**Background**

Harbour crews, fish farms and survey firms need to look at hulls, nets and moorings, and to take water readings, without sending a diver. They need a compact tethered underwater ROV that one person can carry and launch. We expect to build 300 a year. We are a small marine-equipment firm with machining, sheet-metal, printing, electronics and assembly shops, and use outside moulders, foundries, welders, platers and cable makers.

**Goals**

- Control ahead, sideways, vertical, yaw and roll movement. Pitch may be left to trim.
- Push at least 100 N ahead and sideways, and 80 N upward, at rest; reach 1.4 m/s ahead.
- Work for one hour of inspection, mostly hovering, with the lights on.
- Give live video that looks 40° up and down, with at least 2,000 lm of light.
- Carry a 0.37 kg payload, weighed in water.
- Switch on, vent and charge without opening the vehicle. One person opens it with common hand tools.

**Constraints**

- At most 450 mm long, 400 wide and 300 high, without the water probe and its carrier; at most 10.5 kg in air.
- Fresh and sea water, with sand; IP68. The tether is 60 m long. The dry housing is rated for 150 m.
- Slightly buoyant, so that it surfaces without power, and level within 5° with the probe fitted.
- 22.2 V nominal supply on board.
- The tether is 6.5 mm across and may be pulled with 270 N. The vehicle may be lifted with 190 N.
- The customer's probe is 22 mm across and 145 mm long. It rides behind the vehicle, clear of its body, and may take a 60 N knock.
- Bought connectors, vent, switch and depth sensor have M10 x 1 threads.

# The design

## What the tether and the hour ask for

At 60 m the water presses with 0.6 MPa, and at the housing's 150 m with 1.5 MPa. The worst tether pull is full thrust against a snag plus the vehicle's weight. Four slanted thrusters at a design thrust of 64 N each give 4 × 64 × 0.707 = 181 N, and 9.4 kg adds 92 N, so 270 N is a fair figure. A fresh battery can drive a thruster past 64 N, but two of the four then run astern, where they are weaker.

An hour of hovering is a matter of mean current. The 5 V electronics take about 0.6 A from the battery and two lights 1.4 A. With about 1 A for thrust, the mean is 3 A.

## Pushing both ways with six thrusters

Two thrusters ahead, two sideways and two upright would give each direction 2 × 59 = 118 N. Setting the four level ones at 45° lets all of them work in both directions, for up to 4 × 59 × 0.707 = 167 N. Ahead or sideways, two of the four run astern, where they are weaker. Even at half thrust astern, 125 N remains. The upright pair stands 260 mm apart, which gives heave and roll. Two more upright thrusters would add pitch control, which the brief leaves to trim.

## Motors that run full of water

A dry motor needs a shaft seal that turns at up to 3,770 rpm against 0.6 MPa. A flooded motor has no pressure difference to seal, so the stator is epoxy-sealed and water passes through. Two filled-PPS sleeves carry a 6 mm stainless shaft. Four 5 mm holes through rotor base, hub and cap let sand out.

The bought motor turns 170 rpm/V, which is 0.056 N m per ampere. At 8 A, less a little friction, it gives about 0.44 N m, and with 0.6 ohm it runs at (22.2 − 8 × 0.6) × 170 = 2,960 rpm. That is 136 W at the shaft. An ideal ducted disc of 41 cm² needs 112 W for 59 N, so only 24 W is left for losses. The thrust figure is therefore an estimate. The controller allows 12 A, or 0.67 N m.

The 83 mm propeller runs about 1 mm inside its duct. Ahead thrust goes from the rotor base to a bearing flange, and astern thrust to a collar on the shaft.

Six controllers in the hull would heat a closed plastic tube. Each is potted in its own pod instead, under an aluminium lid that the water cools.

At 1,800 thrusters a year, ducts, cones, motor bases, cases and propellers are injection moulded. This asks for draft on their walls. Bearing and stator seats are cut afterwards in one set-up, because the magnets clear the stator by only 0.4 mm.

## One clear tube as the spine

A separate battery housing would add two sealed ends and take up to 74 A through the water. One tube of 100 mm outside and 88 mm bore holds the battery and every board but the six motor controllers. It is clear polycarbonate, so a leak or a displaced seal can be seen.

Its wall follows from buckling, p = 2.6E(t/D)^2.5/(L/D). With E = 2,300 MPa, a 6 mm wall, D = 94 mm at mid-wall and 208 mm between the end plugs, that is 2.8 MPa. A 3 mm wall would give about 0.5 MPa and fail. An acrylic dome closes the front and a flat aluminium cap with 14 ports the rear.

Screws through the tube's wall would load the plastic at a few points. A flexible spring threaded into matching grooves locks each flange nearly all round. Two radial O-rings seal each flange, and a face ring seals its dome or cap. Flanges and cap are turned and anodised.

## A frame that grips and lets go

Four milled half rings close round the tube, with two 8 mm side plates outside them. The tube's radius shrinks about 0.2 mm at 150 m, so rubber strips squeezed by 0.4 mm line the rings. Every thruster support screws on from outside.

A thruster's 64 N acts 52 mm from its foot. Over a 16 mm screw pitch that is 208 N, or 104 N in each of two M3 screws.

The bottom plate and skids are routed HDPE. The skids reach 7 mm below the light seats, so they land first.

## Floating level

The float is routed from 160 kg/m³ PVC foam, which crushes at about 3 MPa, five times the pressure at 60 m. Metal sleeves carry the screws' clamping past foam and plate. Its waist clears the upright thrusters, and two ribs reach down beside the tube. The handle's tall legs and metal strip cost about 64 g of lift. So the ribs are 44 mm deep and the top edge is rounded by only 16 mm; with 40 mm ribs and a 19.5 mm edge, the float would have 79 cm³ less foam and lift 66 g less.

Two steel weights lie forward to balance the probe. A payload takes their place and threads, so trim is kept. Sea water takes a third weight.

## Tether and probe

The tether is squeezed round a half turn of 20 mm radius between two printed nylon halves. They pass its pull to three M4 screws, and a slack bight leads on to the plug. A printed nylon arm holds the probe behind the float. At 300 a year these shapes suit powder printing, which needs no tool.

## Power, camera and cables

A 3.3 Ah pack of six cells feeds the power board, which carries an 80 A fuse. Drives and lights can take 6 × 12 + 2 × 0.7 = 73.4 A. A lasting draw is held to 45 A.

The camera and its cradle weigh about 20 g. At 20 mm from the tilt axis they need 0.02 × 9.81 × 0.02 = 0.004 N m, and the bought servo is rated 0.07 N m.

Thruster cables run aft along the side plates, tied clear of the propellers, and loop into potted penetrators. The light cables follow the bottom plate. Switch, charging cap and vent stand below the cable entries, where fingers reach them.

## Building it and opening it

Thrusters are finished first and screwed to the two frame halves. Cap, power board and tray slide into the tube as one unit, then the dome end follows, and the springs are fed in from above. The halves close round the tube; keel, top plate and float follow, and the probe comes last.

To open it, tether and probe are unplugged and four screws release the float, which bares the springs' tabs. With the vent open, the rear spring drawn, the clamp screws out and the bottom plate's screws eased, the halves slide 3 mm outward and the tube slides forward.

## Check against the brief

- **Size: met.** 354 mm wide (limit 400) and 289 high (300); about 405 long (450) over the cable loops, without the probe, its carrier and the trailing tether.
- **Mass: met.** The budget is 9.4 kg; the pieces and cables add up to an estimated 9.1 kg, against 10.5 allowed.
- **Movements: met.** The level four also give yaw, as each pushes 181 mm off centre. Pitch relies on trim.
- **Push: to be tested.** By estimate 125 to 167 N level and 118 N upward. Diving runs the upright pair astern, so it is weaker. The rear jets strike the cable loops and the probe's arm, and the port one also the probe's holder. That loss must be reckoned, and loops, arm or holder moved if under 100 N remains.
- **Speed: to be tested.** With a drag area of about 0.09 m², drag at 1.4 m/s is 0.5 × 1,000 × 0.09 × 1.4² = 88 N, without the tether. Thrust also falls from its 125 N at rest; the balance at 1.4 m/s still has to be worked out.
- **One hour: to be tested.** 3.3 Ah / 3 A = 66 minutes, less what the low-voltage cut-off leaves in the pack. Hard driving shortens it.
- **Video and light: met.** 45° each way (40° asked), and 2 × 1,200 = 2,400 lm (2,000 asked).
- **Payload: to be tested** with the trim. The two weights that come off weigh 0.36 kg in water, so the spare lift has to carry the last 10 g.
- **Supply: met.** 22.2 V.
- **Depth and IP68: to be tested.** The tube should buckle at 1.9 times the rated pressure, before creep is counted; a sum with the creep modulus must follow. The foam suits the 60 m tether; it is not chosen for 150 m. Wear of the bearing sleeves in sandy water is to be tested too.
- **Sea water: open.** Rotor bases, propeller caps and controller lids are bare aluminium against stainless steel, and would corrode. They must be anodised.
- **Buoyancy and trim: to be tested.** The estimate is 0.3 N of lift and 3° nose up. Scatter in the foam can outweigh 0.3 N, so each vehicle must be trimmed in water; small trim weights for this are not in the model yet.
- **Tether pull: to be tested**, for slip in the clamp.
- **Lifting at 190 N: to be tested.** The handle's bar sees 98 MPa. The top plate alone would see about 25 MPa below it, near HDPE's yield, if the float gave no support. So a 4 mm aluminium strip lies under the plate, and the float screws clamp its two arms to the half rings. Each leg pulls with 95 N, 42 mm from those screws. Beside the leg's hole the strip has a section modulus of 16.5 × 4² / 6 = 44 mm³, so it sees 95 × 42 / 44 = 91 MPa, against a yield of about 240 MPa. Carrying the vehicle's weight halves this. The gap under the bar is 49 mm, because 19 mm would be snug for fingers, and a wet or gloved hand might drop the vehicle on someone.
- **Probe: met** for size and place, as its holder takes 22 by 145 mm and hangs over 30 mm behind the ducts. **Its knock: to be tested.** The arm sees about 9 MPa, but the top plate will flex; its stress at the arm's screws needs a sum.
- **Access: met** for switch, vent and charging, which are outside. **Opening by one person: to be tested.** Hexagon keys undo the screws, but the greased seals need an estimated 175 N to climb their ramps.
- **M10 x 1 fittings: met.** Five ports take them.
- **300 a year: not shown yet.** The processes chosen suit it, but the shops' hours per vehicle have yet to be added up; not costed.

design.py (build123d, millimetres) builds the pieces and their assembly, and ends with product, the parts list, where each made piece names the folder of its shop programs. Its other words: bodies: what moves as one, the first standing still; joins: how the copies of a body hold; joints: a tree, each at 0 in the pose drawn; cables: drawn only; order: each copy with the way it comes from, and how far; show: about six seconds of the product at work; yearly: how many are made in a year; spec: the ratings, loads, sizes and flows of such a product; drives: what moves each axis; tools: tool points with their payload; balances: it walks, flies, swims or balances. Part 1 of 4:

FILE: design.py
"""Compact tethered ROV: a clear pressure tube, six ducted thrusters, a foam float and a probe outrigger."""

import functools
import math

from build123d import *


# ---------------------------------------------------------------- layout (x forward, y to port, z up)
AXIS_Z = 104  # pressure tube
THRUST_Z = 112  # middle of every duct
VECTOR_X, VECTOR_Y, VECTOR_ANGLE = 137, 119, 45  # level thrusters
LIFT_Y = 130  # upright thrusters
VOLTS, THRUSTER_AMPS, LIGHT_AMPS = 22.2, 12, 0.7
CLEAR = {2: 2.4, 2.5: 2.9, 3: 3.4, 4: 4.5, 5: 5.5}  # ISO 273 clearance holes
COUNTERBORE = {3: 6.2, 4: 8}
PILOT = {2.2: 1.7, 2.9: 2.3}  # holes for thread-forming screws
LEAD_IN, GLUE_GAP, PRINT_PLAY = 0.3, 0.06, 0.2

# ---------------------------------------------------------------- thruster (own frame: +z to the inlet, +x to the foot)
DUCT_END, DUCT_R, DUCT_WIDEST = 26, 47, 21
THROAT_R, THROAT_Z, BELL_Z, BELL_R, SHOULDER_R = 42.5, 8, 14, 45, 20
OUTLET_BORE_R, OUTLET_R, LIP_BORE_R, LIP_R = 43, 45.4, 45, 46.2
FOOT_R, FOOT_H, FOOT_PITCH, FOOT_BOSS_D, FOOT_RIB = 52, 20, 16, 8, 2.6
GUSSET_Y = 12.5  # two ribs spread the foot's load round the duct
INSERT_D, INSERT_L = 4, 5
POD_R, POD_BORE_R, SHELL = 20.5, 18.3, 2.2
DRAFT, ROOT_R = 0.7, 0.6
LUG_W, LUG_L, LUG_PLAY = 6, 8.5, 0.2
ARM_SEAT_R, ARM_SCREW_R, ARM_SCREW_Z, ARM_TOP, ARM_HALF = 44.3, 46.7, 18, 23, 1.9
FIN_SEAT_R, FIN_SCREW_R, FIN_SCREW_Z, FIN_TOP = 43.3, 45.3, -21.5, -17
FIN_ROOT_R, FIN_SWEEP, FIN_HALF = 12, 14, 2.2
ARM_ANGLES, FIN_ANGLES = (0, 90, 180, 270), (90, 270)
LUG_TAP_DEPTH = 6.4
BASE_Z0, BASE_Z1, WEB_Z0, WEB_Z1 = 13, 28, 15, 17.5  # motor base
SPINDLE_Z0, SPINDLE_Z1, SPINDLE_D, STATOR_STOP_R = -13, 18.5, 13, 7.4  # bearing tube
BUSH_D, BUSH_L, BUSH_FLANGE_D, BUSH_FLANGE, BUSH_OVERSIZE = 8, 6, 12, 1, 0.04
BUSH_BORE = 6.06  # pressed in, it closes to 6.02, which leaves the journal 0.06
STATOR_Z0, STATOR_Z1, STATOR_D, STATOR_TEETH = -12.5, 11.5, 28.2, 9
COIL_R, COIL, COIL_END, STATOR_SLOT = 10.6, (4, 5.6, 1), 2.5, (3, 1.6)
CAN_D, CAN_BORE, CAN_Z0, CAN_Z1, MAGNETS, MAGNET_T, MAGNET_L = 36, 33, -18.5, 12, 12, 2, 25
SHAFT_D, JOURNAL_D, SHAFT_PRESS_D, SHAFT_TOP, END_PLAY = 6, 5.96, 6.03, 26, 0.1
SHAFT_HEAD_D, SHAFT_HEAD, CAP_PILOT = 7.6, 0.8, 1
COLLAR_D, COLLAR_L, COLLAR_ANGLE, SHAFT_FLAT, KEY_HOLE_D = 12, 6, -60, 2.6, 4
WELL_BORE_R, WELL_R, WELL_Z = 6.5, 8.3, 26  # a well keeps the collar in line when the shaft is out, and the leads off it
ROTOR_Z0, ROTOR_Z1, THRUST_FACE_R, PROP_SCREW_R = -22, -16, 6, 10
WATER_GROOVE_D, WATER_GROOVE = 6, 0.2  # wets the thrust face
FLUSH_D, FLUSH_R, FLUSH_ANGLES = 5, 12.5, (60, 120, 240, 300)  # water and sand leave the motor through rotor base, hub and cap
HUB_Z0, HUB_Z1, PROP_R, BLADES, BLADE_Z, BLADE_EDGE = -24, 12, 41.6, 3, -3, 0.8
BLADE_ROWS = ((15, 9, 8.5, 1.5), (29, 17, 8.5, 1.1), (43, 19, 6.5, 0.6))  # radius, half width, half rise, camber
BAND = 3  # the two bright bands
CAP_Z0 = HUB_Z0 - BAND
TAIL_Z = CAP_Z0 - 1
CASE_Z0, CASE_FLOOR, CASE_Z1, SPIGOT = 27, 29, 42, 1.5  # inside
ESC_Z, ESC_D, PCB = 30.8, 36, 1.6
ESC_REST_D, ESC_REST_R, ESC_REST_ANGLES = 3, 17.5, (60, 180, 300)  # the board stands clear of the floor on three rests
FILL_D, FILL_ANGLES = 5, (0, 120, 240)  # notches in its rim let the resin down and the air up
NOSE_Z = CASE_Z1 + BAND
NOSE_SCREW_Y, NOSE_SEAT_Z, NOSE_RECESS_D = 14.5, 48, 6.2
POD_BOSS_D, POD_BOSS_RUN, POD_HOLE, NOSE_SCREW_FREE = 6.4, 8, 3.2, 3
CONE_ROWS = ((POD_R, 0), (16.2, 11), (8.5, 20), (0, 23))  # radius, height
CONE_INNER_ROWS = ((POD_R - SHELL, 0), (14.2, 10), (7.2, 18.2), (0, 20.8))
CABLE_D, CABLE_Z, JACKET_END = 5, 36.5, 3  # the jacket ends deep in the resin, which lies 1.5 thick all round it
RELIEF_HOLE, RELIEF_BARB_D, RELIEF_D, RELIEF_TIP_D = 7, 7.8, 9, 6.2  # a rubber bend relief, squeezed between jacket and case
RELIEF_BARB_X, RELIEF_TIP_X = (16.8, 17.9), 30
CABLE_POST_X, CABLE_POST_W, POD_TIE_X, POD_TIE_W, POD_TIE_HEAD = (30.5, 38), 4, 33.5, 2.5, (4.4, 4.4, 3.5)  # the cable is tied down on the arm next to the foot
CORES_D, CORE_D, SIGNAL_D, CORE_R, CORE_BEND, PHASE_D = 3.6, 1.5, 1, 1, 4.5, 1.3  # the cable without its jacket, its cores, and a lead of the stator
CORES = (("red", CORE_D, 30, 1, 1), ("black", CORE_D, 150, -1, 1), ("white", SIGNAL_D, 270, -1, 7))  # supply, ground, PWM: angle in the cable, side it turns back to, run to its pad
PHASE_R, PHASE_ANGLES, WIRE_HOLE = 14, (140, 180, 220), 1.6
COIL_LEAD_R, SLACK_R, SLACK_Z, SLACK_BEND = 12, 9.8, (23, 21.65, 20.3), 4  # each stator lead goes half round the well, which leaves 40 of it free
PHASE_HOLE, FLOOD_HOLE, FLOOD_R, FLOOD_ANGLES = 2, 4, 13, (155, 205)
POD_BOSSES = [(0, s * (NOSE_SCREW_Y + POD_BOSS_RUN / 2)) for s in (1, -1)]
COLLAR_Z = SPINDLE_Z1 + BUSH_FLANGE + END_PLAY
ROTOR_HUB_Z = SPINDLE_Z0 - BUSH_FLANGE - END_PLAY

# ---------------------------------------------------------------- pressure housing (own frames: +z outward along the tube)
TUBE_D, TUBE_BORE, TUBE_L, TUBE_FRONT = 100, 88, 260, 142
TUBE_REAR = TUBE_FRONT - TUBE_L
SEAL_BORE, SEAL_DEPTH, PLUG_D, PLUG_L = 89, 28, 88.8, 26
FLANGE_D, FLANGE_T, FLANGE_BORE = 112, 8, 72
LOCK_D, LOCK_W, LOCK_DEPTH, LOCK_AT, LOCK_ENTRY_W = 2.4, 2.6, 1.3, 6.5, 12
LOCK_ARC, LOCK_BEND_R, LOCK_SLOPE, LOCK_RISE, LOCK_TAIL = 342, 8, 50, 5, 10  # the spring's tail climbs out of a slot on top of the tube
TAB_D, TAB_T, TAB_EYE, TAB_GRIP = 12, 3.4, 5, 2
SEAL_CORD, SEAL_ROOT, SEAL_W, SEAL_AT = 2.5, 85, 3.3, (12, 22)  # 19% squeeze, 73% fill, and so spaced that one ring climbs a ramp at a time
SEAL_RAMP = (0.7, 2.6)  # rise and run, 15 degrees, at the mouth and behind the lock groove; each starts outside a free ring
SEAL_EXIT = (0.6, 1.3)  # 25 degrees, ahead of the lock groove, for the rings' way out; the spring bears on the wall beyond it
SEAL_FREE = 84  # the rings' free bore: stretched on, the largest of them still lies on its groove's root
FACE_SEAL_D, FACE_CORD, FACE_W, FACE_DEPTH = 82, 2, 2.7, 1.55
KEY_X, KEY_Y, KEY_D, KEY_L, KEY_SEAT_D = -48.3, 10, 3, 8, 2.98  # two pins in notches of the tube's outside, too far apart to enter the spring's slot
KEYS = [(KEY_X, -KEY_Y), (KEY_X, KEY_Y)]
CAP_PCD, CAP_SCREWS = 103, 8
TRAY_R, TRAY_ANGLES = 39.3, (45, 135, 225, 315)
DOME_R, DOME_WALL, RIM_D, RIM_T = 42, 4, 95, 3.5
RING_T, RING_BORE, RING_SEAT = 6.5, 85, 3.5
CAP_T = 6  # rear cap
PORT_D, PORT_PLAY, PORT_PITCH, PORT_AF = 10, 0.2, 1, 14  # M10 x 1 bulkhead fittings
PORT_SEAT_D, PORT_SEAT, PORT_CORD = 13.2, 0.9, 1.2
GLAND_D, GLAND_SEAT_D, GLAND_SEAT, GLAND_CORD = 8, 10.6, 0.75, 1  # M8 x 1 penetrators
GLAND_AF, GLAND_HEAD, GLAND_THREAD, GLAND_BORE, POT_D, POT_L, JACKET_L = 11, 14, 16, 4.2, 8, 11, 7
NUT_AF, NUT_T = 13, 4
FRONT_FACE, REAR_FACE = TUBE_FRONT + FLANGE_T, TUBE_REAR - FLANGE_T
PORT_FACE = REAR_FACE - CAP_T - RIM_T
# Radius, and angle from the top toward port. Cables enter above; what is worked by hand stands free below. Each hexagon has room for a box spanner
PORT_PLAN = {"tether": (28, 0), "probe": (11, 0), "thruster 5": (14.5, -74), "thruster 6": (14.5, 74),
             "thruster 1": (29, -35), "thruster 2": (29, 35), "light 1": (29, 65), "light 2": (29, -65), "thruster 3": (29, -95), "thruster 4": (29, 95),
             "depth": (8, 180), "charge": (28, 130), "vent": (28, -130), "switch": (28, 180)}
PORTS = {name: (r * math.sin(math.radians(a)), r * math.cos(math.radians(a))) for name, (r, a) in PORT_PLAN.items()}  # y, z from the tube's axis
GLANDS = [name for name in PORTS if name.split()[0] in ("thruster", "light", "probe")]
FITTED = [name for name in PORTS if name not in GLANDS]

# ---------------------------------------------------------------- brackets
HOOP_W, HOOP_H, HOOP_SIDE, HOOP_TOP_Y, HOOP_SIDE_Z, HOOP_BORE, CORNER_R = 16, 60, 57, 38, 34, 102, 3
POST_X, POST_Y, POST_OFFSET = 94, 31, 3.5  # float screws
HOOP_X = POST_X - POST_OFFSET
CLAMP_OFFSET, CLAMP_Z, EAR_Y, EAR_STEP_Z, EAR_STEP_W = -4.5, 56, 5.5, 52.5, 7
HOOP_SCREW_Z = 22
GRIP_W, GRIP_T, GRIP_ARC, GRIP_Z, GRIP_SQUEEZE = 5, 2.5, 120, 2.5, 0.4  # a rubber strip lines each half ring, and still grips when the tube's radius shrinks by 0.2 at 150 m
GRIP_SEAT_R, GRIP_SEAT_W = TUBE_D / 2 + GRIP_T - GRIP_SQUEEZE, GRIP_W + 1
SIDE_L, SIDE_T, SIDE_CORNER = 232, 8, 6
SIDE_OUT = HOOP_SIDE + SIDE_T
SIDE_WINDOW_Z, SIDE_WINDOW, SIDE_ARCH = 9, (92, 34, 8), (158, 18, 8)
END_WINDOW_X, END_WINDOW_Z, END_WINDOW = 83, 5.5, (50, 19, 6)  # drain the angle supports' pockets
M4_SINK = 4.4
SEAT_T, SEAT_POCKET = 5, (26, 25, 4.5)  # wall behind each thruster foot
WEDGE_H, WEDGE_SEAT, WEDGE_BACK_X = 40, 30, 60
WEDGE_SCREW_X, WEDGE_SCREW_Z = (65, 80), 16.5  # every support is screwed on from outside, beside its duct
BLOCK_W, BLOCK_H, BLOCK_SCREW_X, BLOCK_SCREW_Z, BLOCK_SINK = 114, 30, 52, 10, 8
BLOCK_WINDOW_X, BLOCK_WINDOW = 31, (28, 20, 4.5)
BLOCK_T = LIFT_Y - FOOT_R - SIDE_OUT
TIE_W, TIE_T, TIE_HEAD, TIE_SLOT, TIE_SLOT_Z = 4, 1, (6, 4.5, 5), (7.5, 3.4), 28.3
FORWARD_TIE_X, TIE_X, STERN_TIE_X, BUNDLE_X = 18, -35, -109, -160
LANES = {"front": (58.5, 36.6), "upright": (63.7, 36.6), "rear": (67.6, 32.6)}  # thruster cables along the side plate: y, z from the tube's axis
BUNDLE = {"front": (54, 31.2), "upright": (59, 32.6), "rear": (60, 27.4)}  # the same cables, tied close where they pass the rear thruster

# ---------------------------------------------------------------- float, handle and plates
LOBE_R, LOBE_X, NOTCH_R, NOTCH_Y, HORN_R = 118, 45, 54, 124, 20
FLOAT_T, FLOAT_EDGE_R = 56, 16
TOP_T, TOP_MARGIN = 8, 1
STRIP_T, STRIP_W, STRIP_ARM = 4, 22, 78  # the handle's metal strip lies between half rings and top plate, its spine between the float's ribs
TOP_Z = AXIS_Z + HOOP_H + STRIP_T
FLOAT_Z = TOP_Z + TOP_T
FLOAT_TOP = FLOAT_Z + FLOAT_T
FLOAT_SINK_D, HANDLE_SINK_D, FLOAT_SINK = 12, 14, 6
LIMITER_BORE, LIMITER_D, LIMITER_HOLE = 5.3, 8, 8.2  # metal sleeves through float and plate keep the screws' clamp off both
LIMITER_L = TOP_T + FLOAT_T - FLOAT_SINK
LIMITER_COLLAR_D, LIMITER_COLLAR, LIMITER_SEAT_D = 13, 2, 13.4
BELLY, BELLY_Y, BELLY_DROP, BELLY_PLAY = (160, 42, 6), 33, 44, 0.5  # two ribs of the float that pass the top plate and flank the tube
BELLY_STEPS = ((42, 13), (30, 22))  # half width and depth of the steps that clear the tube
HANDLE_D, HANDLE_SPAN, HANDLE_RISE, HANDLE_BEND, HANDLE_TAP = 8, 104, 58, 12, 7
TETHER_D, TETHER_SQUEEZE, THIMBLE_X, THIMBLE_R = 6.5, 0.5, -163, 20  # the tether is clamped round a half turn, and leaves on the centre line
THIMBLE_EARS, THIMBLE_EAR_W = [(16, -22), (16, 22)], 12  # one of their screws stands in the line of the tether's pull
THIMBLE_T, THIMBLE_RIM, THIMBLE_NUT, THIMBLE_SCREWS = 8, 2, 2.5, [(11, 0), *THIMBLE_EARS]
MOUTH_L, MOUTH_R, MOUTH_WALL = 9, 6.5, 1.5  # its two bell mouths
BOTTOM_T = 10
BOTTOM_TOP = AXIS_Z - HOOP_H
SKID_H = BOTTOM_TOP - BOTTOM_T
BOTTOM_NOSE, BOTTOM_TAIL, BOTTOM_SIDE, BOTTOM_REAR_X = 164, -160, 88, -132
EAR_X0, EAR_X1, EAR_X2, BOTTOM_EAR, BOTTOM_CORNER = 60, 96, 120, 123, 10
SKID_L, SKID_T, SKID_X, SKID_Y, SKID_SCREW_X = 280, 20, 10, 60, 100  # they reach past the lights and 7 below their seats
SKID_RAKE, SKID_END_H, SKID_CORNER = 14, 12, 8
CLAMP_TRAVEL = 3  # slots let each bracket half slide out until the tube is free by 1 all round
WEIGHT_L, WEIGHT_W, WEIGHT_T, WEIGHT_SCREW_Y = 88, 20, 15, 33  # 210 g each
WEIGHT_X, SPARE_WEIGHT_X = (146, 124), (70, -124)  # both weights lie forward against the probe; sea water takes a third, at 70
LIGHT_D, LIGHT_L, LIGHT_NOSE, LIGHT_Y, LIGHT_DROP, LIGHT_X = 22, 52, 34, 101, 13, 110
SADDLE_W, SADDLE_R, SADDLE_EAR, SADDLE_EAR_T, SADDLE_SCREW_Y = 16, 14, 19, 8, 15
SADDLE_FLANK_ANGLE, LIGHT_SCREW_ANGLE, LIGHT_TAP, LIGHT_GLAND, LENS_T = -30, -35, 4.5, (9, 8), 2
LIGHT_SLOT, CABLE_SLOT, CABLE_SLOT_AT = 10, (44, 9), (-10, 76)
CABLE_ENTRY_X, CABLE_ENTRY_W = 6, 6  # a light's cable is laid into its slot from the plate's edge
KEEL_TIE_X, KEEL_TIE_Y, KEEL_TIE_PITCH = -143, 48, 10  # and is tied down through two holes at the tail, out of the propellers' reach

# ---------------------------------------------------------------- tray (heights from the tube's axis)
BULKHEAD_D, BULKHEAD_BORE, BULKHEAD_T = 87, 68, 5
BOARD_GAP, BOARD_HOLE, POST_L, POST_D = 4, 3.2, 24, 7
BOARD_X = TUBE_REAR + PLUG_L + BOARD_GAP
WINDOW_AT, WINDOW_D = (0, 17), 19  # the rear cap's leads come through the power board here
SOCKETS = {"thruster 1": (-30, 17), "thruster 2": (30, 17), "light 1": (30, 8), "light 2": (-30, 8), "thruster 5": (-30, -1), "thruster 6": (30, -1), "thruster 3": (-30, -12), "thruster 4": (30, -12),
           "depth": (-16, -3), "switch": (-7, -3), "charge": (3, -10), "balancer": (15.5, -10), "battery": (0, -25),
           "tether": (-17, 23), "probe": (16.5, 24), "modem": (-17.3, 32), "computer": (17, 32), "loom": (0, 34)}  # all on its open front face
SIGNAL_SOCKET_H, XT90_H, FEED_PLUG_H, FEED_PLUG_PITCH = 4.3, 20, 17, 3.5  # each thruster has a keyed, latching Ultra-Fit plug with crimped contacts
REAR_BULKHEAD_X = BOARD_X + PCB + POST_L
DECK_X0, DECK_X1, DECK_W, DECK_Z, DECK_T = REAR_BULKHEAD_X + BULKHEAD_T, 110, 76, 5, 3
LEDGE, LEDGE_H, DECK_SCREW_Y = 10, 9, 33
DECK_WINDOW_X, DECK_WINDOW = (-35, 22), (32, 26, 4)
BATTERY, BATTERY_X, BATTERY_PITCH = (136, 42, 40), 41, 10.9  # XT90 plug
BALANCER, BALANCER_X, BALANCER_Z = (40, 22, 4), 22, -16
STRAP_X, STRAP_W, STRAP_T, CUSHION_T, BATTERY_R = (-8, 52), 16, 1, 1, 4
STRAP_SLOT = (STRAP_W + 1.5, 3, 0.5)
STRAPPED = DECK_T + CUSHION_T + BATTERY[2]
SPACER_H = 4
COMPUTER, COMPUTER_X, COMPUTER_HOLES = (85, 56), -11.5, [(x, y) for x in (-39, 19) for y in (-24.5, 24.5)]  # Raspberry Pi hole pattern, 58 x 49
JACK_X = COMPUTER_X + COMPUTER[0] / 2  # its jacks open forward, over free deck
USB_Y, USB_Z, USB_JACK, USB_NOSE, USB_GRIP = (-1, -18), (3.5, 11.5), (17, 13, 15), (9, 12, 4.5), (20, 15, 7.5)  # USB-A
NETWORK_Y, NETWORK_Z, NETWORK_JACK, NETWORK_NOSE, NETWORK_GRIP = 17, 7, (21, 16, 13.5), (13, 11.7, 8), (16, 14, 11)  # RJ45
MODEM, MODEM_AT, MODEM_HOLES = (40, 30), (81, 21), [(x, y) for x in (-17, 17) for y in (-12, 12)]
AUTOPILOT, AUTOPILOT_AT = (44, 32, 14), (86, -12)  # its compass lies 110 from the battery's leads
TILT_X, TILT_RANGE = 139, 45
SERVO, SERVO_OFFSET, SERVO_PITCH, SERVO_TOP_Y, SERVO_TAB, SPLINE_D, SPLINE_L = (22.8, 12.2, 22.5), 5.4, 27.8, -14, 10, 4.8, 3.5
SERVO_PLATE_T, SERVO_PLATE_R, SERVO_BOSS, SERVO_TAB_T, SPLINE_SEAT = 6, 12.5, (11.6, 4), 2, 6
HORN_HUB, HORN_W, HORN_L, HORN_Z, HORN_TAP = 7, 4, 15, 1, 5.5
CAMERA, CAMERA_BACK, CAMERA_T, LENS_D, LENS_L = 19, 14, 8, 12, 9
CRADLE_WALL, CRADLE_FACE, CRADLE_ARM_T, CRADLE_ARM_R = 3, 2, 5, 9.5
CAMERA_TAP, CAMERA_LEAD_Y, CAMERA_LEAD_W, CAMERA_SINK_D = 4, 5, 6, 4.6

# ---------------------------------------------------------------- outrigger (own frame: +x up the arm, +z up the probe)
PROBE_AT = (-298, -34, 118)
ARM_HEADING, ARM_SLOPE, PROBE_ROLL = 27, 17, -44
ARM_Y, ARM_Z, ARM_START, ARM_L = (-5, 15), (-9, 15), 28, 180
ARM_CORE, ARM_WALL, ARM_DRAIN_D = (32, 124), 2.5, 5  # the hollow sheds its powder and floods through two holes
PAD_L, PAD_W, PAD_T, PAD_END, PAD_OFFSET, PAD_NUT = 80, 30, 17, 10, 6, (7.4, 5.5)
PAD_SCREWS = (180, 208)  # along the arm's heading from the probe
PROBE_D, PROBE_L, PROBE_TOP = 22, 145, 45
FLUTES, FLUTE_D = 24, 1  # round its neck
HOLDER_TOP, HOLDER_L, CLAMP_L, HOLDER_D = 35, 146, 44, 33
GUARD_AF, GUARD_CHAMFER, GUARD_TURN, GUARD_BLEND = 32, 4, 30, 20  # a square bar, whose corners run out into the collar at that angle
WING_REACH, WING_T, WING_Z, SLIT = 27, 4.5, (-9, 24), 1
WING_SCREW_X, WING_SCREW_Z = 21, (-4, 3, 10)
GUARD_SPIGOT_D, GUARD_SPIGOT_L, GUARD_BORE, GUARD_NECK, GUARD_WINDOW, GUARD_WINDOW_AT = 26.5, 16, 22.5, 10, (8, 7), 11
SLEEVE_D, SLEEVE_L, BOOT_L, BOOT_TAIL, BOOT_TAIL_D, BOOT_BEND = 24, 22, 48, 24, 11, 33
BOOT_R, BOOT_BEADS, BOOT_BEAD_R = 11, (5, 26), 1.5

BASED = (Align.CENTER, Align.CENTER, Align.MIN)
CUT = Mode.SUBTRACT


# ---------------------------------------------------------------- helpers
def polar(r, angle, z=0):
    return Vector(r * math.cos(math.radians(angle)), r * math.sin(math.radians(angle)), z)


def outline(points, plane=Plane.XZ, rounded=()):
    """A closed polygon as a sketch; on XZ it is the half section (radius, height) of a round piece. The rounded corners get a moulding's root radius."""
    with BuildSketch(plane) as sketch:
        with BuildLine():
            Polyline(*points, close=True)
        make_face()
        for corner in rounded:
            fillet(sketch.vertices().sort_by_distance(corner)[0], ROOT_R)
    return sketch.sketch


def rod(d, start, length, way=(0, 0, 1), mode=Mode.ADD):
    with Locations(Plane(origin=start, z_dir=way)):
        Cylinder(d / 2, length, align=BASED, mode=mode)


def hole(d, start, depth, way=(0, 0, -1)):
    rod(d, start, depth, way, CUT)


def tapped(d, start, depth, way=(0, 0, -1)):
    """A blind thread, and its tap drill running on for two pitches to a point."""
    pitch = {2: 0.4, 2.5: 0.45, 3: 0.5, 4: 0.7, 5: 0.8}[d]
    core = d - pitch
    hole(d, start, depth, way)
    hole(core, start, depth + 2 * pitch, way)
    with Locations(Plane(origin=Vector(start) + Vector(way).normalized() * (depth + 2 * pitch), z_dir=way)):
        Cone(core / 2, 0, 0.3 * core, align=BASED, mode=CUT)


def sink(d, head, start, way=(0, 0, -1)):
    """A 90 degree countersink."""
    with Locations(Plane(origin=start, z_dir=way)):
        Cone(head / 2, d / 2, (head - d) / 2, align=BASED, mode=CUT)


def block(x, y, z, mode=Mode.ADD):
    with Locations((sum(x) / 2, sum(y) / 2, sum(z) / 2)):
        Box(x[1] - x[0], y[1] - y[0], z[1] - z[0], mode=mode)


def peg(d, at, height, taper=DRAFT, mode=Mode.ADD):
    """A drafted boss or core pin standing on at; a negative height hangs down from it."""
    with Locations(Plane(origin=at, z_dir=(0, 0, math.copysign(1, height)))):
        Cone(d / 2, d / 2 - abs(height) * math.tan(math.radians(taper)), abs(height), align=BASED, mode=mode)


def hexagon(across_flats, z):
    with BuildSketch(Plane.XY.offset(z)) as sketch:
        RegularPolygon(across_flats / 2, 6, major_radius=False)
    return sketch.sketch


def cone_section(rows, z, way):
    """Half section of a pod cone that stands on z and points along way."""
    points = [(r, z + way * h) for r, h in rows]
    with BuildSketch(Plane.XZ) as sketch:
        with BuildLine():
            Spline(*points, tangents=[(-0.2, way), (-1, 0)])
            Polyline(points[-1], (0, z), points[0])
        make_face()
    return sketch.sketch


def lug_plan(seat_r, z, angles, grow=0):
    with BuildSketch(Plane.XY.offset(z)) as sketch:
        for angle in angles:
            with Locations(polar(seat_r - LUG_L / 2, angle)):
                Rectangle(LUG_L, LUG_W + grow, rotation=angle)
    return sketch.sketch


def strut(angle, rows):
    """Sections of a drafted radial strut: radius, height of its broad and its narrow edge, and their half widths."""
    return [outline([(-broad, z0), (broad, z0), (narrow, z1), (-narrow, z1)], Plane(origin=polar(r, angle), x_dir=polar(1, angle + 90), z_dir=polar(1, angle))) for r, z0, z1, broad, narrow in rows]


# ---------------------------------------------------------------- thruster
FOOT_HOLES = [(y, z) for y in (-FOOT_PITCH / 2, FOOT_PITCH / 2) for z in (-FOOT_PITCH / 2, FOOT_PITCH / 2)]
DUCT_SCREWS = [(ARM_SCREW_R, a, ARM_SCREW_Z) for a in ARM_ANGLES] + [(FIN_SCREW_R, a, FIN_SCREW_Z) for a in FIN_ANGLES]
DUCT_SINK_D = 5.6
FLUSH_HOLES = [tuple(polar(FLUSH_R, angle))[:2] for angle in FLUSH_ANGLES]


@functools.cache
def duct_moulding():
    with BuildPart() as part:
        with BuildSketch(Plane.YZ.offset(FOOT_R)):
            Rectangle(FOOT_PITCH + FOOT_RIB, FOOT_PITCH + FOOT_RIB)
            with Locations((0, FOOT_PITCH / 2), (0, -FOOT_PITCH / 2)):
                Rectangle(2 * (GUSSET_Y + FOOT_H), FOOT_RIB)
            with Locations(*FOOT_HOLES):
                Circle(FOOT_BOSS_D / 2)
        extrude(amount=-FOOT_H, taper=-1)
        gusset = [(FOOT_R, GUSSET_Y), (FOOT_R - FOOT_H, GUSSET_Y + FOOT_H - 0.5)]
        extrude(outline([*gusset, *[(x, -y) for x, y in reversed(gusset)]], Plane.XY), amount=DUCT_END, both=True, mode=Mode.INTERSECT)
        with BuildSketch(Plane.YZ.offset(FOOT_R)):
            Rectangle(FOOT_PITCH - FOOT_RIB, FOOT_PITCH - FOOT_RIB)
            with Locations(*FOOT_HOLES):
                Circle(FOOT_BOSS_D / 2, mode=CUT)
        extrude(amount=-FOOT_H, taper=1, mode=CUT)
        rod(2 * OUTLET_BORE_R + 2, (0, 0, -DUCT_END), 2 * DUCT_END, mode=CUT)
        with BuildSketch(Plane.XZ):
            with BuildLine():
                Polyline((THROAT_R + 0.2, BELL_Z), (THROAT_R, THROAT_Z), (OUTLET_BORE_R, -DUCT_END + 0.2), (OUTLET_BORE_R + 0.2, -DUCT_END), (OUTLET_R - 0.5, -DUCT_END), (OUTLET_R, -DUCT_END + 0.5), (DUCT_R, DUCT_WIDEST))
                RadiusArc((DUCT_R, DUCT_WIDEST), (LIP_R, DUCT_END - 0.5), -SHOULDER_R)
                SagittaArc((LIP_R, DUCT_END - 0.5), (LIP_BORE_R, DUCT_END - 0.5), -0.45)
                RadiusArc((LIP_BORE_R, DUCT_END - 0.5), (THROAT_R + 0.2, BELL_Z), -BELL_R)
            make_face()
        revolve(axis=Axis.Z)
        extrude(lug_plan(ARM_SEAT_R, BASE_Z0, ARM_ANGLES, LUG_PLAY), amount=DUCT_END - BASE_Z0, taper=-DRAFT, mode=CUT)
        extrude(lug_plan(FIN_SEAT_R, FIN_TOP, FIN_ANGLES, LUG_PLAY), amount=-DUCT_END - FIN_TOP, taper=-DRAFT, mode=CUT)
        for y, z in FOOT_HOLES:
            hole(INSERT_D, (FOOT_R, y, z), INSERT_L + 1, (-1, 0, 0))
    return part.part


def make_duct():
    with BuildPart() as part:
        add(duct_moulding())
        for r, angle, z in DUCT_SCREWS:
            hole(CLEAR[2.5], polar(r + 1, angle, z), 6, polar(-1, angle))
            sink(CLEAR[2.5], DUCT_SINK_D + 2, polar(r + 1, angle, z), polar(-1, angle))
    return part.part


BASE_SECTION = [(BUSH_D / 2, SPINDLE_Z0), (SPINDLE_D / 2 - LEAD_IN, SPINDLE_Z0), (SPINDLE_D / 2, SPINDLE_Z0 + LEAD_IN), (SPINDLE_D / 2, STATOR_Z1), (STATOR_STOP_R, STATOR_Z1), (STATOR_STOP_R + 0.2, WEB_Z0), (POD_BORE_R - 0.1, WEB_Z0), (POD_BORE_R, BASE_Z0),
                (POD_R, BASE_Z0), (POD_R - 0.3, BASE_Z1), (POD_BORE_R, BASE_Z1), (POD_BORE_R - 0.2, WEB_Z1), (WELL_R, WEB_Z1), (WELL_R - 0.1, WELL_Z), (WELL_BORE_R + 0.1, WELL_Z), (WELL_BORE_R, SPINDLE_Z1), (BUSH_D / 2, SPINDLE_Z1)]


def pod_bosses(z0, z1):
    """The two bosses of the nose screws, each run out into the pod's wall."""
    with BuildPart() as part:
        with BuildSketch(Plane.XY.offset(z0)):
            with Locations(*POD_BOSSES):
                SlotCenterToCenter(POD_BOSS_RUN, POD_BOSS_D, rotation=90)
        extrude(amount=z1 - z0, taper=DRAFT)
        rod(2 * POD_BORE_R + 1.5, (0, 0, z0), z1 - z0, mode=Mode.INTERSECT)
    return part.part


@functools.cache
def base_moulding():
    """Carries stator and bearings on four arms; water floods it through the web."""
    with BuildPart() as part:
        revolve(outline(BASE_SECTION, rounded=[(r, z) for r, z in BASE_SECTION if z in (WEB_Z0, WEB_Z1)]), Axis.Z)
        add(pod_bosses(WEB_Z1, CASE_Z0))
        for angle in ARM_ANGLES:
            loft(strut(angle, [(POD_R - 1, BASE_Z0, CASE_Z0, ARM_HALF, 1.1), (ARM_SEAT_R - LUG_L + 1, BASE_Z0, ARM_TOP - 0.3, ARM_HALF, 1.4)]), ruled=True)
        extrude(lug_plan(ARM_SEAT_R, BASE_Z0, ARM_ANGLES), amount=ARM_TOP - BASE_Z0, taper=DRAFT)
        with BuildSketch(Plane.XY.offset(BASE_Z0)):
            with Locations((sum(CABLE_POST_X) / 2, 0)):
                RectangleRounded(CABLE_POST_X[1] - CABLE_POST_X[0], CABLE_POST_W, 1)
        extrude(amount=CABLE_Z - CABLE_D / 2 - BASE_Z0, taper=DRAFT)
        for y in (-NOSE_SCREW_Y, NOSE_SCREW_Y):
            peg(PILOT[2.9] + 0.1, (0, y, CASE_Z0 - NOSE_SCREW_FREE), WEB_Z0 + NOSE_SCREW_FREE - CASE_Z0, mode=CUT)
            peg(POD_HOLE, (0, y, CASE_Z0), -NOSE_SCREW_FREE, mode=CUT)
        for angle in PHASE_ANGLES:
            hole(PHASE_HOLE, polar(COIL_LEAD_R, angle - 180, WEB_Z1), WEB_Z1 - WEB_Z0)
        for angle in FLOOD_ANGLES:
            hole(FLOOD_HOLE, polar(FLOOD_R, angle, WEB_Z1), WEB_Z1 - WEB_Z0)
    return part.part


def make_motor_base():
    with BuildPart() as part:
        add(base_moulding())
        for angle in ARM_ANGLES:
            tapped(2.5, polar(ARM_SEAT_R, angle, ARM_SCREW_Z), LUG_TAP_DEPTH, polar(-1, angle))
        sink(BUSH_D, BUSH_D + 2 * LEAD_IN, (0, 0, SPINDLE_Z1))
        sink(BUSH_D, BUSH_D + 2 * LEAD_IN, (0, 0, SPINDLE_Z0), (0, 0, 1))
        hole(KEY_HOLE_D, polar(POD_R + 1, COLLAR_ANGLE, COLLAR_Z + COLLAR_L / 2), POD_R + 2 - WELL_BORE_R, polar(-1, COLLAR_ANGLE))  # key hole for the collar
    return part.part


CASE_SECTION = [(0, CASE_Z0), (POD_BORE_R - 0.2, CASE_Z0), (POD_BORE_R - 0.1, BASE_Z1), (POD_R - 0.3, BASE_Z1), (POD_R, CASE_Z1), (POD_BORE_R + 0.2, CASE_Z1), (POD_BORE_R, CASE_FLOOR), (0, CASE_FLOOR)]


@functools.cache
def case_moulding():
    """Cup in which the speed controller is potted. The cable's bend relief and the stator's leads are a push fit in their holes, so that it holds the resin."""
    with BuildPart() as part:
        revolve(outline(CASE_SECTION, rounded=CASE_SECTION[-2:-1]), Axis.Z)
        add(pod_bosses(CASE_FLOOR, CASE_Z1 - SPIGOT))
        for angle in ESC_REST_ANGLES:
            peg(ESC_REST_D, polar(ESC_REST_R, angle, CASE_FLOOR), ESC_Z - CASE_FLOOR)
        for y in (-NOSE_SCREW_Y, NOSE_SCREW_Y):
            peg(POD_HOLE, (0, y, CASE_Z0), CASE_Z1 - CASE_Z0, -DRAFT, CUT)
        for angle in PHASE_ANGLES:
            hole(PHASE_D, polar(PHASE_R, angle, CASE_FLOOR), CASE_FLOOR - CASE_Z0)
    return part.part


def make_controller_case():
    with BuildPart() as part:
        add(case_moulding())
        hole(RELIEF_HOLE, (POD_R + 1, 0, CABLE_Z), 4.5, (-1, 0, 0))
    return part.part


@functools.cache
def make_bend_relief():
    """Own frame: z runs out along the cable from the pod's axis. Its barb is bedded in the resin."""
    nose, barb = RELIEF_BARB_X
    rows = [(CABLE_D, nose), (RELIEF_TIP_D, nose), (RELIEF_BARB_D, barb), (RELIEF_HOLE, barb), (RELIEF_HOLE, POD_R), (RELIEF_D, POD_R), (RELIEF_TIP_D, RELIEF_TIP_X), (CABLE_D, RELIEF_TIP_X)]
    with BuildPart() as part:
        revolve(outline([(d / 2, z) for d, z in rows]), Axis.Z)
    return part.part


def make_pod_tie():
    """Drawn tight round the cable and its post, so that no pull or flutter reaches the resin."""
    with BuildPart() as part:
        with BuildSketch(Plane.YZ.offset(POD_TIE_X)) as held:
            with BuildLine():
                Polyline((-CABLE_D / 2, CABLE_Z), (-CABLE_POST_W / 2, BASE_Z0), (CABLE_POST_W / 2, BASE_Z0), (CABLE_D / 2, CABLE_Z))
                CenterArc((0, CABLE_Z), CABLE_D / 2, 0, 180)
            make_face()
        with BuildSketch(Plane.YZ.offset(POD_TIE_X)):
            add(held.sketch_local)
            offset(amount=TIE_T)
        extrude(amount=POD_TIE_W / 2, both=True)
        with Locations((POD_TIE_X, 0, CABLE_Z + (CABLE_D + TIE_T) / 2)):
            Box(*POD_TIE_HEAD, align=BASED)
        extrude(held.sketch, amount=POD_TIE_W, both=True, mode=CUT)
    return part.part


LID_PLUG_R, LID_PILOT_R, LID_PILOT_Z = POD_BORE_R + 0.1, POD_BORE_R - 0.2, NOSE_Z + 1
LID_SECTION = [(0, CASE_Z1 - SPIGOT), (LID_PLUG_R - LEAD_IN, CASE_Z1 - SPIGOT), (LID_PLUG_R, CASE_Z1 - SPIGOT + LEAD_IN), (LID_PLUG_R, CASE_Z1), (POD_R, CASE_Z1), (POD_R, NOSE_Z),
               (LID_PILOT_R, NOSE_Z), (LID_PILOT_R, LID_PILOT_Z - LEAD_IN), (LID_PILOT_R - LEAD_IN, LID_PILOT_Z), (0, LID_PILOT_Z)]


def make_controller_lid():
    """Water-cooled heat sink of the controller; its rim is the forward bright band."""
    with BuildPart() as part:
        revolve(outline(LID_SECTION), Axis.Z)
        with Locations((0, NOSE_SCREW_Y), (0, -NOSE_SCREW_Y)):
            Hole(POD_HOLE / 2)
    return part.part


CABLE_ENTRY = Plane(origin=(0, 0, CABLE_Z), z_dir=(1, 0, 0)).location


def core_marks(angle, side, run):
    """A core turns back from the jacket's end, runs beside the jacket and drops into its pad: its points, each with its heading."""
    start = Vector(JACKET_END, polar(CORE_R, angle).X, CABLE_Z + polar(CORE_R, angle).Y)
    r = start.Z - ESC_Z - PCB
    back = start + (0, 2 * side * r, 0)
    return [(start, Vector(-1, 0, 0)), (start + (-r, side * r, 0), Vector(0, side, 0)), (back, Vector(1, 0, 0)), (back + (run, 0, 0), Vector(1, 0, 0)), (back + (run + r, 0, -r), Vector(0, 0, -1))]


FEED_PADS = [tuple(core_marks(*core[2:])[-1][0])[:2] for core in CORES]
WIRE_HOLES = [*FEED_PADS[:2], *[tuple(polar(PHASE_R, angle))[:2] for angle in PHASE_ANGLES]]


def controller_outline():
    with BuildSketch() as sketch:
        Circle(ESC_D / 2)
        with Locations(*POD_BOSSES):
            SlotCenterToCenter(POD_BOSS_RUN, POD_BOSS_D + 0.6, rotation=90, mode=CUT)
        with Locations(*[polar(ESC_D / 2, angle) for angle in FILL_ANGLES]):
            Circle(FILL_D / 2, mode=CUT)
    return sketch.sketch


def make_controller_board():
    with BuildPart() as part:
        extrude(controller_outline(), amount=PCB)
        with Locations(*WIRE_HOLES):
            Hole(WIRE_HOLE / 2)
    return part.part


# The board's parts and their solder in the resin, group by group: x, y, and height over (or under) the board
ESC_PARTS = [((-8.4, -4.4), (-11.6, 11.6), 2.5), ((-14.4, -9), (3.6, 4.4), 0.5), ((-1.7, -0.1), (-9.1, 9.1), 0.5), ((0.2, 1), (-1.3, 0.3), 0.6), ((2.1, 3.7), (5.8, 8.9), 0.5),
             ((2.1, 10.7), (-9.2, -3.1), 1.7), ((6.1, 15.1), (3.4, 7.9), 1.4), ((7.3, 14.7), (2, 2.8), 0.6), ((12.2, 13.8), (-9, -8.2), 0.5),
             ((-14.3, -9.1), (2.7, 5.7), -1.2), ((-11.8, -9.2), (-6.2, -0.5), -0.9), ((-1.1, 0.5), (2.3, 3.1), -0.6), ((0.8, 6.4), (-10.4, 2.4), -1), ((4.4, 6), (7, 10.1), -0.5),
             ((8.1, 13.9), (-2.9, 2.9), -1), ((8.2, 9.8), (-5.3, -4.5), -0.5), ((-8.2, -3.8), (-12.9, -4.5), -1.6)]


def make_controller_potting():
    """Heat-conducting resin, poured under vacuum. It fills the cup from floor to lid, round both faces of the board and every lead."""
    with BuildPart() as part:
        rod(2 * POD_BORE_R + 1, (0, 0, CASE_FLOOR), CASE_Z1 - SPIGOT - CASE_FLOOR)
        add(case_moulding(), mode=CUT)
        with Locations((0, NOSE_SCREW_Y), (0, -NOSE_SCREW_Y)):
            Hole(POD_HOLE / 2 + 0.5)
        extrude(Pos(Z=ESC_Z) * controller_outline(), amount=PCB, mode=CUT)
        for x, y, height in ESC_PARTS:
            block(x, y, (ESC_Z + min(height, 0), ESC_Z + PCB + max(height, 0)), CUT)
        hole(CABLE_D, (JACKET_END, 0, CABLE_Z), POD_R, (1, 0, 0))
        add(CABLE_ENTRY * make_bend_relief(), mode=CUT)
        for _, d, *lie in CORES:
            marks = core_marks(*lie)
            with BuildLine() as path:
                turn = ThreePointArc(*[spot for spot, _ in marks[:3]])
                straight = Line(turn @ 1, marks[3][0])
                TangentArc(straight @ 1, marks[4][0], tangent=straight % 1)
            with BuildSketch(Plane(origin=turn @ 0, z_dir=turn % 0)):
                Circle(d / 2)
            sweep(path=path.wire(), mode=CUT)
        for angle in PHASE_ANGLES:
            hole(PHASE_D, polar(PHASE_R, angle, ESC_Z), ESC_Z - CASE_FLOOR)
    return part.part


@functools.cache
def make_nose_cone():
    with BuildPart() as room:
        revolve(cone_section(CONE_INNER_ROWS, NOSE_Z, 1), Axis.Z)
        for y in (-NOSE_SCREW_Y, NOSE_SCREW_Y):
            peg(NOSE_RECESS_D + 3.2, (0, y, NOSE_Z + 1), 22, -1, CUT)
        peg(2 * POD_BORE_R + 0.1, (0, 0, NOSE_Z), 1, 3)
    with BuildPart() as part:
        revolve(cone_section(CONE_ROWS, NOSE_Z, 1), Axis.Z)
        add(room.part, mode=CUT)
        for y in (-NOSE_SCREW_Y, NOSE_SCREW_Y):
            peg(NOSE_RECESS_D, (0, y, NOSE_SEAT_Z), 20, -1, CUT)
            hole(POD_HOLE, (0, y, NOSE_SEAT_Z), NOSE_SEAT_Z - NOSE_Z)
    return part.part


@functools.cache
def tail_moulding():
    with BuildPart() as part:
        revolve(cone_section(CONE_ROWS, TAIL_Z, -1), Axis.Z)
        for angle in FIN_ANGLES:
            loft(strut(angle, [(FIN_ROOT_R, TAIL_Z, TAIL_Z - FIN_SWEEP, FIN_HALF, 1.3), (FIN_SEAT_R - 0.3, TAIL_Z, TAIL_Z - 0.8, FIN_HALF, 2.1)]), ruled=True)
            loft(strut(angle, [(POD_R + 3, TAIL_Z, TAIL_Z + 0.6, FIN_HALF, 2.1), (FIN_SEAT_R - LUG_L + 1, TAIL_Z, FIN_TOP - 0.5, FIN_HALF, 1.5)]), ruled=True)
        extrude(lug_plan(FIN_SEAT_R + 0.1, TAIL_Z, FIN_ANGLES), amount=FIN_TOP - TAIL_Z, taper=DRAFT)
        revolve(cone_section(CONE_INNER_ROWS, TAIL_Z, -1), Axis.Z, mode=CUT)
    return part.part


def make_tail_cone():
    with BuildPart() as part:
        add(tail_moulding())
        for angle in FIN_ANGLES:
            tapped(2.5, polar(FIN_SEAT_R + 0.1, angle, FIN_SCREW_Z), LUG_TAP_DEPTH + 0.4, polar(-1, angle))
    return part.part

def blade_sections(hand, angle):
    """Lens sections with a blunt edge, pitched about the blade's own radius."""
    sections = []
    for r, half, rise, camber in BLADE_ROWS:
        low, high, edge = BLADE_Z - hand * rise, BLADE_Z + hand * rise, BLADE_EDGE / 2
        with BuildSketch(Plane(origin=polar(r, angle), x_dir=polar(1, angle + 90), z_dir=polar(1, angle))) as sketch:
            with BuildLine():
                ThreePointArc((-half, low + edge), (0, BLADE_Z + edge + 1.5 * camber), (half, high + edge))
                Line((half, high + edge), (half, high - edge))
                ThreePointArc((half, high - edge), (0, BLADE_Z - edge - 0.5 * camber), (-half, low - edge))
                Line((-half, low - edge), (-half, low + edge))
            make_face()
        sections.append(sketch.sketch)
    return sections


HUB_BORE_R, HUB_HOLE_D = CAN_D / 2 + 0.1, 8
HUB_SECTION = [(HUB_HOLE_D / 2, HUB_Z0), (POD_R - 0.4, HUB_Z0), (POD_R, BLADE_Z), (POD_R - 0.3, HUB_Z1), (HUB_BORE_R + 0.6, HUB_Z1), (HUB_BORE_R, ROTOR_Z0), (HUB_HOLE_D / 2, ROTOR_Z0)]


@functools.cache
def propeller(hand):
    """Three blades of about 90 mm pitch on a hub that slips over the magnet ring."""
    with BuildPart() as part:
        for k in range(BLADES):
            loft(blade_sections(hand, 360 / BLADES * k))
        rod(2 * PROP_R, (0, 0, HUB_Z0), HUB_Z1 - HUB_Z0, mode=Mode.INTERSECT)
        hole(2 * POD_R - 2, (0, 0, HUB_Z1), HUB_Z1 - HUB_Z0)
        revolve(outline(HUB_SECTION, rounded=[(HUB_BORE_R, ROTOR_Z0)]), Axis.Z)
        for x in (-PROP_SCREW_R, PROP_SCREW_R):
            hole(CLEAR[3], (x, 0, ROTOR_Z0), ROTOR_Z0 - HUB_Z0)
        for x, y in FLUSH_HOLES:
            hole(FLUSH_D, (x, y, ROTOR_Z0), ROTOR_Z0 - HUB_Z0)
    return part.part


def make_propeller_ccw():
    return propeller(1)


def make_propeller_cw():
    return propeller(-1)


CAP_SECTION = [(0, CAP_Z0), (POD_R - 0.3, CAP_Z0), (POD_R, CAP_Z0 + 0.3), (POD_R, HUB_Z0), (HUB_HOLE_D / 2 - 0.1, HUB_Z0), (HUB_HOLE_D / 2 - 0.1, HUB_Z0 + CAP_PILOT - LEAD_IN),
               (HUB_HOLE_D / 2 - 0.1 - LEAD_IN, HUB_Z0 + CAP_PILOT), (0, HUB_Z0 + CAP_PILOT)]


def make_propeller_cap():
    """Spreads the screws' load over the hub; its rim is the aft bright band."""
    with BuildPart() as part:
        revolve(outline(CAP_SECTION), Axis.Z)
        with Locations((PROP_SCREW_R, 0), (-PROP_SCREW_R, 0)):
            Hole(CLEAR[3] / 2)
        with Locations(*FLUSH_HOLES):
            Hole(FLUSH_D / 2)
    return part.part


ROTOR_SPIGOT_R = (CAN_BORE - GLUE_GAP) / 2
ROTOR_SECTION = [(SHAFT_D / 2 + LEAD_IN, ROTOR_Z0), (CAN_D / 2 - 0.4, ROTOR_Z0), (CAN_D / 2, ROTOR_Z0 + 0.4), (CAN_D / 2, CAN_Z0), (ROTOR_SPIGOT_R, CAN_Z0), (ROTOR_SPIGOT_R, ROTOR_Z1 - 0.4), (ROTOR_SPIGOT_R - 0.4, ROTOR_Z1),
                 (THRUST_FACE_R, ROTOR_Z1), (THRUST_FACE_R, ROTOR_HUB_Z), (SHAFT_D / 2 + LEAD_IN, ROTOR_HUB_Z), (SHAFT_D / 2, ROTOR_HUB_Z - LEAD_IN), (SHAFT_D / 2, ROTOR_Z0 + LEAD_IN)]


def make_rotor_base():
    with BuildPart() as part:
        revolve(outline(ROTOR_SECTION), Axis.Z)
        with Locations((PROP_SCREW_R, 0), (-PROP_SCREW_R, 0)):
            Hole(3 / 2)
        with Locations(*FLUSH_HOLES):
            Hole(FLUSH_D / 2)
        hole(WATER_GROOVE_D, (0, -CAN_D / 2, ROTOR_HUB_Z - WATER_GROOVE + WATER_GROOVE_D / 2), CAN_D, (0, 1, 0))
    return part.part


SHAFT_END = ROTOR_Z0 - SHAFT_HEAD
SHAFT_SECTION = [(0, SHAFT_END), (SHAFT_HEAD_D / 2 - 0.2, SHAFT_END), (SHAFT_HEAD_D / 2, SHAFT_END + 0.2), (SHAFT_HEAD_D / 2, ROTOR_Z0), (SHAFT_PRESS_D / 2, ROTOR_Z0), (SHAFT_PRESS_D / 2, ROTOR_HUB_Z - 1),
                 (JOURNAL_D / 2, ROTOR_HUB_Z - 0.2), (JOURNAL_D / 2, SHAFT_TOP - 0.4), (JOURNAL_D / 2 - 0.4, SHAFT_TOP), (0, SHAFT_TOP)]
SHAFT_FLAT_Z = (COLLAR_Z + 1, COLLAR_Z + COLLAR_L - 1)


def make_shaft():
    """Pressed in up to its head, which carries the thrust astern."""
    with BuildPart() as part:
        revolve(outline(SHAFT_SECTION), Axis.Z)
        block((SHAFT_FLAT, SHAFT_D), (-SHAFT_D, SHAFT_D), SHAFT_FLAT_Z, CUT)
    return part.part


def make_stator():
    with BuildPart() as part:
        with BuildSketch(Plane.XY.offset(STATOR_Z0)):
            Circle(STATOR_D / 2)
            with PolarLocations(STATOR_D / 2, STATOR_TEETH, start_angle=180 / STATOR_TEETH):
                Rectangle(*STATOR_SLOT, mode=CUT)
        extrude(amount=STATOR_Z1 - STATOR_Z0)
        with BuildSketch(Plane.XY.offset(STATOR_Z0 - COIL_END)):
            with PolarLocations(COIL_R, STATOR_TEETH):
                RectangleRounded(*COIL)
        extrude(amount=STATOR_Z1 - STATOR_Z0 + 2 * COIL_END)
        Hole((SPINDLE_D + GLUE_GAP) / 2)
    return part.part


def make_magnet_ring():
    with BuildPart() as part:
        with BuildSketch(Plane.XY.offset(CAN_Z1 - MAGNET_L)):
            Circle(CAN_BORE / 2)
            Circle(CAN_BORE / 2 - MAGNET_T, mode=CUT)
            with PolarLocations(CAN_BORE / 2 - 1, MAGNETS):
                Rectangle(4, 1.4, mode=CUT)
        extrude(amount=MAGNET_L)
        revolve(outline([(CAN_BORE / 2, CAN_Z0), (CAN_D / 2, CAN_Z0), (CAN_D / 2, CAN_Z1), (CAN_BORE / 2, CAN_Z1)]), Axis.Z)
    return part.part


def make_bush():
    """ISO 3547 flanged polymer bush; the flange stands on z = 0."""
    with BuildPart() as part:
        rod(BUSH_FLANGE_D, (0, 0, 0), BUSH_FLANGE)
        rod(BUSH_D + BUSH_OVERSIZE, (0, 0, 0), BUSH_L, (0, 0, -1))
        Hole(BUSH_BORE / 2)
    return part.part


def make_collar():
    with BuildPart() as part:
        Cylinder(COLLAR_D / 2, COLLAR_L)
        Hole(SHAFT_D / 2)
        hole(3, (0, 0, 0), COLLAR_D, (1, 0, 0))
    return part.part


# ---------------------------------------------------------------- pressure housing
TUBE_END = [(TUBE_D / 2, 0.5), (TUBE_D / 2 - 0.5, 0), (SEAL_BORE / 2 + SEAL_RAMP[0], 0), (SEAL_BORE / 2, SEAL_RAMP[1]),
            (SEAL_BORE / 2, LOCK_AT - LOCK_W / 2 - SEAL_EXIT[1]), (SEAL_BORE / 2 + SEAL_EXIT[0], LOCK_AT - LOCK_W / 2), (SEAL_BORE / 2 + LOCK_DEPTH, LOCK_AT - LOCK_W / 2), (SEAL_BORE / 2 + LOCK_DEPTH, LOCK_AT + LOCK_W / 2),
            (SEAL_BORE / 2 + SEAL_RAMP[0], LOCK_AT + LOCK_W / 2), (SEAL_BORE / 2, LOCK_AT + LOCK_W / 2 + SEAL_RAMP[1]), (SEAL_BORE / 2, SEAL_DEPTH), (TUBE_BORE / 2, SEAL_DEPTH + 1.5)]  # radius, depth from the end
KEY_SLOT_W, KEY_SLOT_L = KEY_D + 0.2, KEY_L / 2 + 1
KEY_FLOOR = -KEY_X - KEY_D / 2 - 0.2  # the notches stop short of the bore, which stays whole for the seals
TUBE_SLOTS = [(1, 0, LOCK_ENTRY_W, LOCK_AT + LOCK_W / 2, TUBE_BORE / 2 - 1.5), *[(-1, y, KEY_SLOT_W, KEY_SLOT_L, KEY_FLOOR) for _, y in KEYS]]  # top or bottom, y, width, length, floor


def make_tube():
    with BuildPart() as part:  # turned from tube, as a 6 mm wall is too thick to mould
        revolve(outline([(r, d - TUBE_L / 2) for r, d in TUBE_END] + [(r, TUBE_L / 2 - d) for r, d in reversed(TUBE_END)]), Axis.Z)
        for end in (-1, 1):
            for side, y, width, depth, floor in TUBE_SLOTS:
                block(sorted((side * floor, side * TUBE_D)), (y - width / 2, y + width / 2), sorted((end * TUBE_L / 2, end * (TUBE_L / 2 - depth))), CUT)
    return part.part


FLANGE_SECTION = [(FLANGE_BORE / 2 + 0.5, 0), (FLANGE_D / 2 - 0.5, 0), (FLANGE_D / 2, -0.5), (FLANGE_D / 2, 0.5 - FLANGE_T), (FLANGE_D / 2 - 0.5, -FLANGE_T), (PLUG_D / 2, -FLANGE_T), (PLUG_D / 2, 1.5 - FLANGE_T - PLUG_L),
                  (PLUG_D / 2 - 0.6, -FLANGE_T - PLUG_L), (FLANGE_BORE / 2, -FLANGE_T - PLUG_L), (FLANGE_BORE / 2, -0.5)]
FLANGE_GROOVES = [(SEAL_BORE - 2 * LOCK_DEPTH, LOCK_W, -FLANGE_T - LOCK_AT)] + [(SEAL_ROOT, SEAL_W, -FLANGE_T - at) for at in SEAL_AT]  # root diameter, width, middle
CAP_ANGLES = [360 / CAP_SCREWS * (k + 0.5) for k in range(CAP_SCREWS)]
FACE_GROOVE_R = (FACE_SEAL_D + FACE_CORD) / 2
TRAY_TAP = 7


def make_flange():
    with BuildPart() as part:
        revolve(outline(FLANGE_SECTION), Axis.Z)
        for root, width, z in FLANGE_GROOVES:
            revolve(outline([(root / 2, z - width / 2), (PLUG_D / 2 + 1, z - width / 2), (PLUG_D / 2 + 1, z + width / 2), (root / 2, z + width / 2)]), Axis.Z, mode=CUT)
        with BuildSketch():
            Circle(FACE_GROOVE_R + FACE_W / 2)
            Circle(FACE_GROOVE_R - FACE_W / 2, mode=CUT)
        extrude(amount=-FACE_DEPTH, mode=CUT)
        for angle in CAP_ANGLES:
            hole(3, polar(CAP_PCD / 2, angle), FLANGE_T)
        for angle in TRAY_ANGLES:
            tapped(3, polar(TRAY_R, angle, -FLANGE_T - PLUG_L), TRAY_TAP, (0, 0, 1))
        for x, y in KEYS:
            hole(KEY_SEAT_D, (x, y, -FLANGE_T), KEY_L / 2, (0, 0, 1))
            hole(KEY_D - 0.2, (x, y, -FLANGE_T), KEY_L / 2 + 0.5, (0, 0, 1))
            with Locations((x, y, KEY_L / 2 + 0.5 - FLANGE_T)):
                Cone(KEY_D / 2 - 0.1, 0, 0.85, align=BASED, mode=CUT)
    return part.part


@functools.cache
def make_dome():
    with BuildPart() as part:
        with BuildSketch(Plane.XZ):
            with BuildLine():
                inner = DOME_R - DOME_WALL
                Polyline((inner, RIM_T), (inner + 0.1, 0), (RIM_D / 2, 0), (RIM_D / 2 - 0.1, RIM_T), (DOME_R, RIM_T))
                RadiusArc((DOME_R, RIM_T), (0, RIM_T + DOME_R), -DOME_R)
                Line((0, RIM_T + DOME_R), (0, RIM_T + inner))
                RadiusArc((0, RIM_T + inner), (inner, RIM_T), inner)
            make_face()
        revolve(axis=Axis.Z)
    return part.part


RING_SECTION = [(RIM_D / 2 + 0.4, 0), (FLANGE_D / 2 - 0.5, 0), (FLANGE_D / 2, 0.5), (FLANGE_D / 2, RING_T - 0.5), (FLANGE_D / 2 - 0.5, RING_T), (RING_BORE / 2, RING_T), (RING_BORE / 2, RIM_T), (RIM_D / 2 + 0.1, RIM_T), (RIM_D / 2 + 0.1, 0.3)]
RING_SINK_D = 6


def make_retaining_ring():
    with BuildPart() as part:
        revolve(outline(RING_SECTION), Axis.Z)
        with Locations(*[polar(CAP_PCD / 2, angle, RING_T) for angle in CAP_ANGLES]):
            CounterBoreHole(CLEAR[3] / 2, RING_SINK_D / 2, RING_T - RING_SEAT)
    return part.part


REAR_CAP_SECTION = [(0, 0), (FLANGE_D / 2 - 0.5, 0), (FLANGE_D / 2, 0.5), (FLANGE_D / 2, CAP_T - 0.5), (FLANGE_D / 2 - 0.5, CAP_T), (RIM_D / 2, CAP_T), (RIM_D / 2, CAP_T + RIM_T - 0.5), (RIM_D / 2 - 0.5, CAP_T + RIM_T), (0, CAP_T + RIM_T)]
CAP_PORTS = [([PORTS[name][::-1] for name in names], d + PORT_PLAY, seat_d, seat)  # places (the cap's own x points up), hole, and the seal's seat
             for names, d, seat_d, seat in ((FITTED, PORT_D, PORT_SEAT_D, PORT_SEAT), (GLANDS, GLAND_D, GLAND_SEAT_D, GLAND_SEAT))]
